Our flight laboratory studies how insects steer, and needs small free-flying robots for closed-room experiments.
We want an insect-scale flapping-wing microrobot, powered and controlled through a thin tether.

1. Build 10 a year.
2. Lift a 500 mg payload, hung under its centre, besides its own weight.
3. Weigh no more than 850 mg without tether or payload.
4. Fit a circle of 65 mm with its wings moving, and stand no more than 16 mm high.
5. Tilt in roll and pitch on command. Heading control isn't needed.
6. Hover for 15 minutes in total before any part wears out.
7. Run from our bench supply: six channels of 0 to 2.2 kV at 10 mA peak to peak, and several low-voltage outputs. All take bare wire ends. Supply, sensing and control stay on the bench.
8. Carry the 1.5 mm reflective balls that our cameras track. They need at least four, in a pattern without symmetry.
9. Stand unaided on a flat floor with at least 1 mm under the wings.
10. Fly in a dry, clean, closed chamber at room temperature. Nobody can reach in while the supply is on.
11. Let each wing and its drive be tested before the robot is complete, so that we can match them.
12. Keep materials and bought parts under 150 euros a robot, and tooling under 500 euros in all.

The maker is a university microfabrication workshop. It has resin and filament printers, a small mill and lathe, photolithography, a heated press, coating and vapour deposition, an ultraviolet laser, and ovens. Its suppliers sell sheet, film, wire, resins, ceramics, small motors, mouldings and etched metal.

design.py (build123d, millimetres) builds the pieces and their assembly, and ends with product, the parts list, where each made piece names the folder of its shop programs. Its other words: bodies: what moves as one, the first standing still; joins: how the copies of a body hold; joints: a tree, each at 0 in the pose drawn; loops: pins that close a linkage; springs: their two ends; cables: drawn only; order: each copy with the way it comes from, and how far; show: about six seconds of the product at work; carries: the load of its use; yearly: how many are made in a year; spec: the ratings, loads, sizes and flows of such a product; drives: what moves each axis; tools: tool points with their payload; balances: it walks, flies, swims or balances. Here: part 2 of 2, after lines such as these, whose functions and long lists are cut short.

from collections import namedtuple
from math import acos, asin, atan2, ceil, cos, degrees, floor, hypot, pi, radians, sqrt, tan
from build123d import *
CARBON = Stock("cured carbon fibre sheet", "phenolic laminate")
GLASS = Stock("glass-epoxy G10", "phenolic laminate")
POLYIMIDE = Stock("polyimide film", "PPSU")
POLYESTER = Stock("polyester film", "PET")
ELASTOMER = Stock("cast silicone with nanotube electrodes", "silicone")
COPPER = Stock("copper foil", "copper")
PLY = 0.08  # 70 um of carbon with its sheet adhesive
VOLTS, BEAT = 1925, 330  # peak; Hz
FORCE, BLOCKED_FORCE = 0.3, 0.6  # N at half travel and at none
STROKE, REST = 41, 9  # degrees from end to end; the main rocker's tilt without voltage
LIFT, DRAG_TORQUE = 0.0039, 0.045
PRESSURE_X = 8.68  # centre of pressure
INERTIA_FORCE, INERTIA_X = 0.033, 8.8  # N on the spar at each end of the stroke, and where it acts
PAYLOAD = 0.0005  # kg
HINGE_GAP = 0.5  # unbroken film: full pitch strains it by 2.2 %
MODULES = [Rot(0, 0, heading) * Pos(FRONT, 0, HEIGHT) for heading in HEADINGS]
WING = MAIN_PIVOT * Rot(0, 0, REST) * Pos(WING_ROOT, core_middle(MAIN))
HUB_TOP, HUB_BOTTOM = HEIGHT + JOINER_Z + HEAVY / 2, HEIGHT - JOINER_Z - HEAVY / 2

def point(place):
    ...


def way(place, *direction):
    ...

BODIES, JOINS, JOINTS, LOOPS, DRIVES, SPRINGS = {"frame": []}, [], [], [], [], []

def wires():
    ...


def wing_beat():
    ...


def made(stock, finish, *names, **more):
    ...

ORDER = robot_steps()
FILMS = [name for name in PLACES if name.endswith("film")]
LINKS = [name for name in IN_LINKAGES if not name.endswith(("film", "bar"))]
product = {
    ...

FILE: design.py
    "pieces": {
        **made(CARBON, "#19191b plastic", "Side plate", "Ladder", "Rib", "Front plate", "Back plate", "Guide shelf", "Pivot block", "Leg", "Foot", "End cap",
               *LINKS, "Spar ply", "Long doubler", "Short doubler", "Vein frame", "Joiner", "Upper brace", "Lower brace"),
        **made(GLASS, "#19191b plastic", "Yoke", "Insulator"),
        **made(GLASS, "#d8caa4 plastic", "Main bar", "Guide bar", "Return disc", "Terminal strip"),
        **made(POLYIMIDE, "#e6a012 plastic", *FILMS, flexible=True),
        **made(POLYESTER, "clear", "Membrane", flexible=True),
        **made(ELASTOMER, "#70492e plastic", "Actuator roll"),
        **made(COPPER, "copper", "Return foil", "Terminal pad"),
        **{name: {"bought": "conductive silicone adhesive, neutral-curing (alkoxy)", "material": "silicone", "finish": "#3a3e44 plastic", "grams": 0.005} for name in ("Inner contact", "Outer contact")},
        "Potting": {"bought": "clear silicone potting compound", "material": "silicone", "finish": "clear", "grams": 0.0007},
        "Tether tack": {"bought": "clear epoxy resin", "material": "resin", "finish": "clear", "grams": 0.0013},
        "Yoke bond": {"bought": "epoxy adhesive", "material": "resin", "finish": "#3a3e44 plastic", "grams": 0.0008},
        "Return bead": {"bought": "silver-filled epoxy resin", "material": "resin", "finish": "#d9d9d4 plastic", "grams": 0.0005},
        "Marker": {"bought": "retroreflective marker ball 1.5 mm", "material": "PS", "finish": "#b9bbb8 plastic", "grams": 0.003},
    },
    # The guides let the pusher move only along the actuator's axis; the voltage bounds the stroke, and there are no hard stops.
    "bodies": BODIES,
    "joins": JOINS,
    "joints": JOINTS,
    "loops": LOOPS,
    "springs": SPRINGS,
    "drives": DRIVES,
    "tools": [{"on": "Joiner-2", "at": [0, 0, HUB_BOTTOM], "payload_kg": PAYLOAD}],
    "carries": [{"on": ["Joiner-2"], "newtons": round(PAYLOAD * 9.81, 4)}],
    "balances": True,
    # Supply: four bench amplifiers, one for each actuator, 0 to 1925 V at 330 Hz, 6.5 mA peak to peak; current limit (7 mA), stop button and discharge (3 mJ a roll) are theirs.
    # Channel n: amplifier n, tether wire n, Terminal pad-n, live lead, Outer contact-n, Actuator roll-n, Inner contact-n, return lead, Return foil-1, fifth tether wire.
    # The return is earthed at the bench. The outer contacts are live and bare, so it flies in a shut enclosure.
    # There is no brake, encoder, sensor or fan on board: cameras track the five markers. The tether is drawn as far as the floor.
    "cables": wires(),
    "order": ORDER,
    "show": wing_beat() * 4,
    "spec": {
        "grams": 0.75,
        "size": [58, 58, 14],
        "volts": VOLTS,
        "loads": [{"joint": "extension 1", "newtons": BLOCKED_FORCE},
                  {"on": "Spar ply-1", "newtons": LIFT, "way": [0, 0, 1], "at": point(MODULES[0] * WING * Pos(PRESSURE_X, PLY / 2, HINGE_GAP * 0.75))},
                  {"on": "Spar ply-1", "newtons": INERTIA_FORCE, "way": way(MODULES[0] * WING, 0, 1, 0), "at": point(MODULES[0] * WING * Pos(INERTIA_X, PLY / 2, HINGE_GAP * 0.75))}],
        "work": [{"drive": f"extension {n}", "by": "motor", "out": f"stroke {n}", "travel": STROKE, "newtons": DRAG_TORQUE, "rated": FORCE} for n in range(1, len(MODULES) + 1)],
    },
}
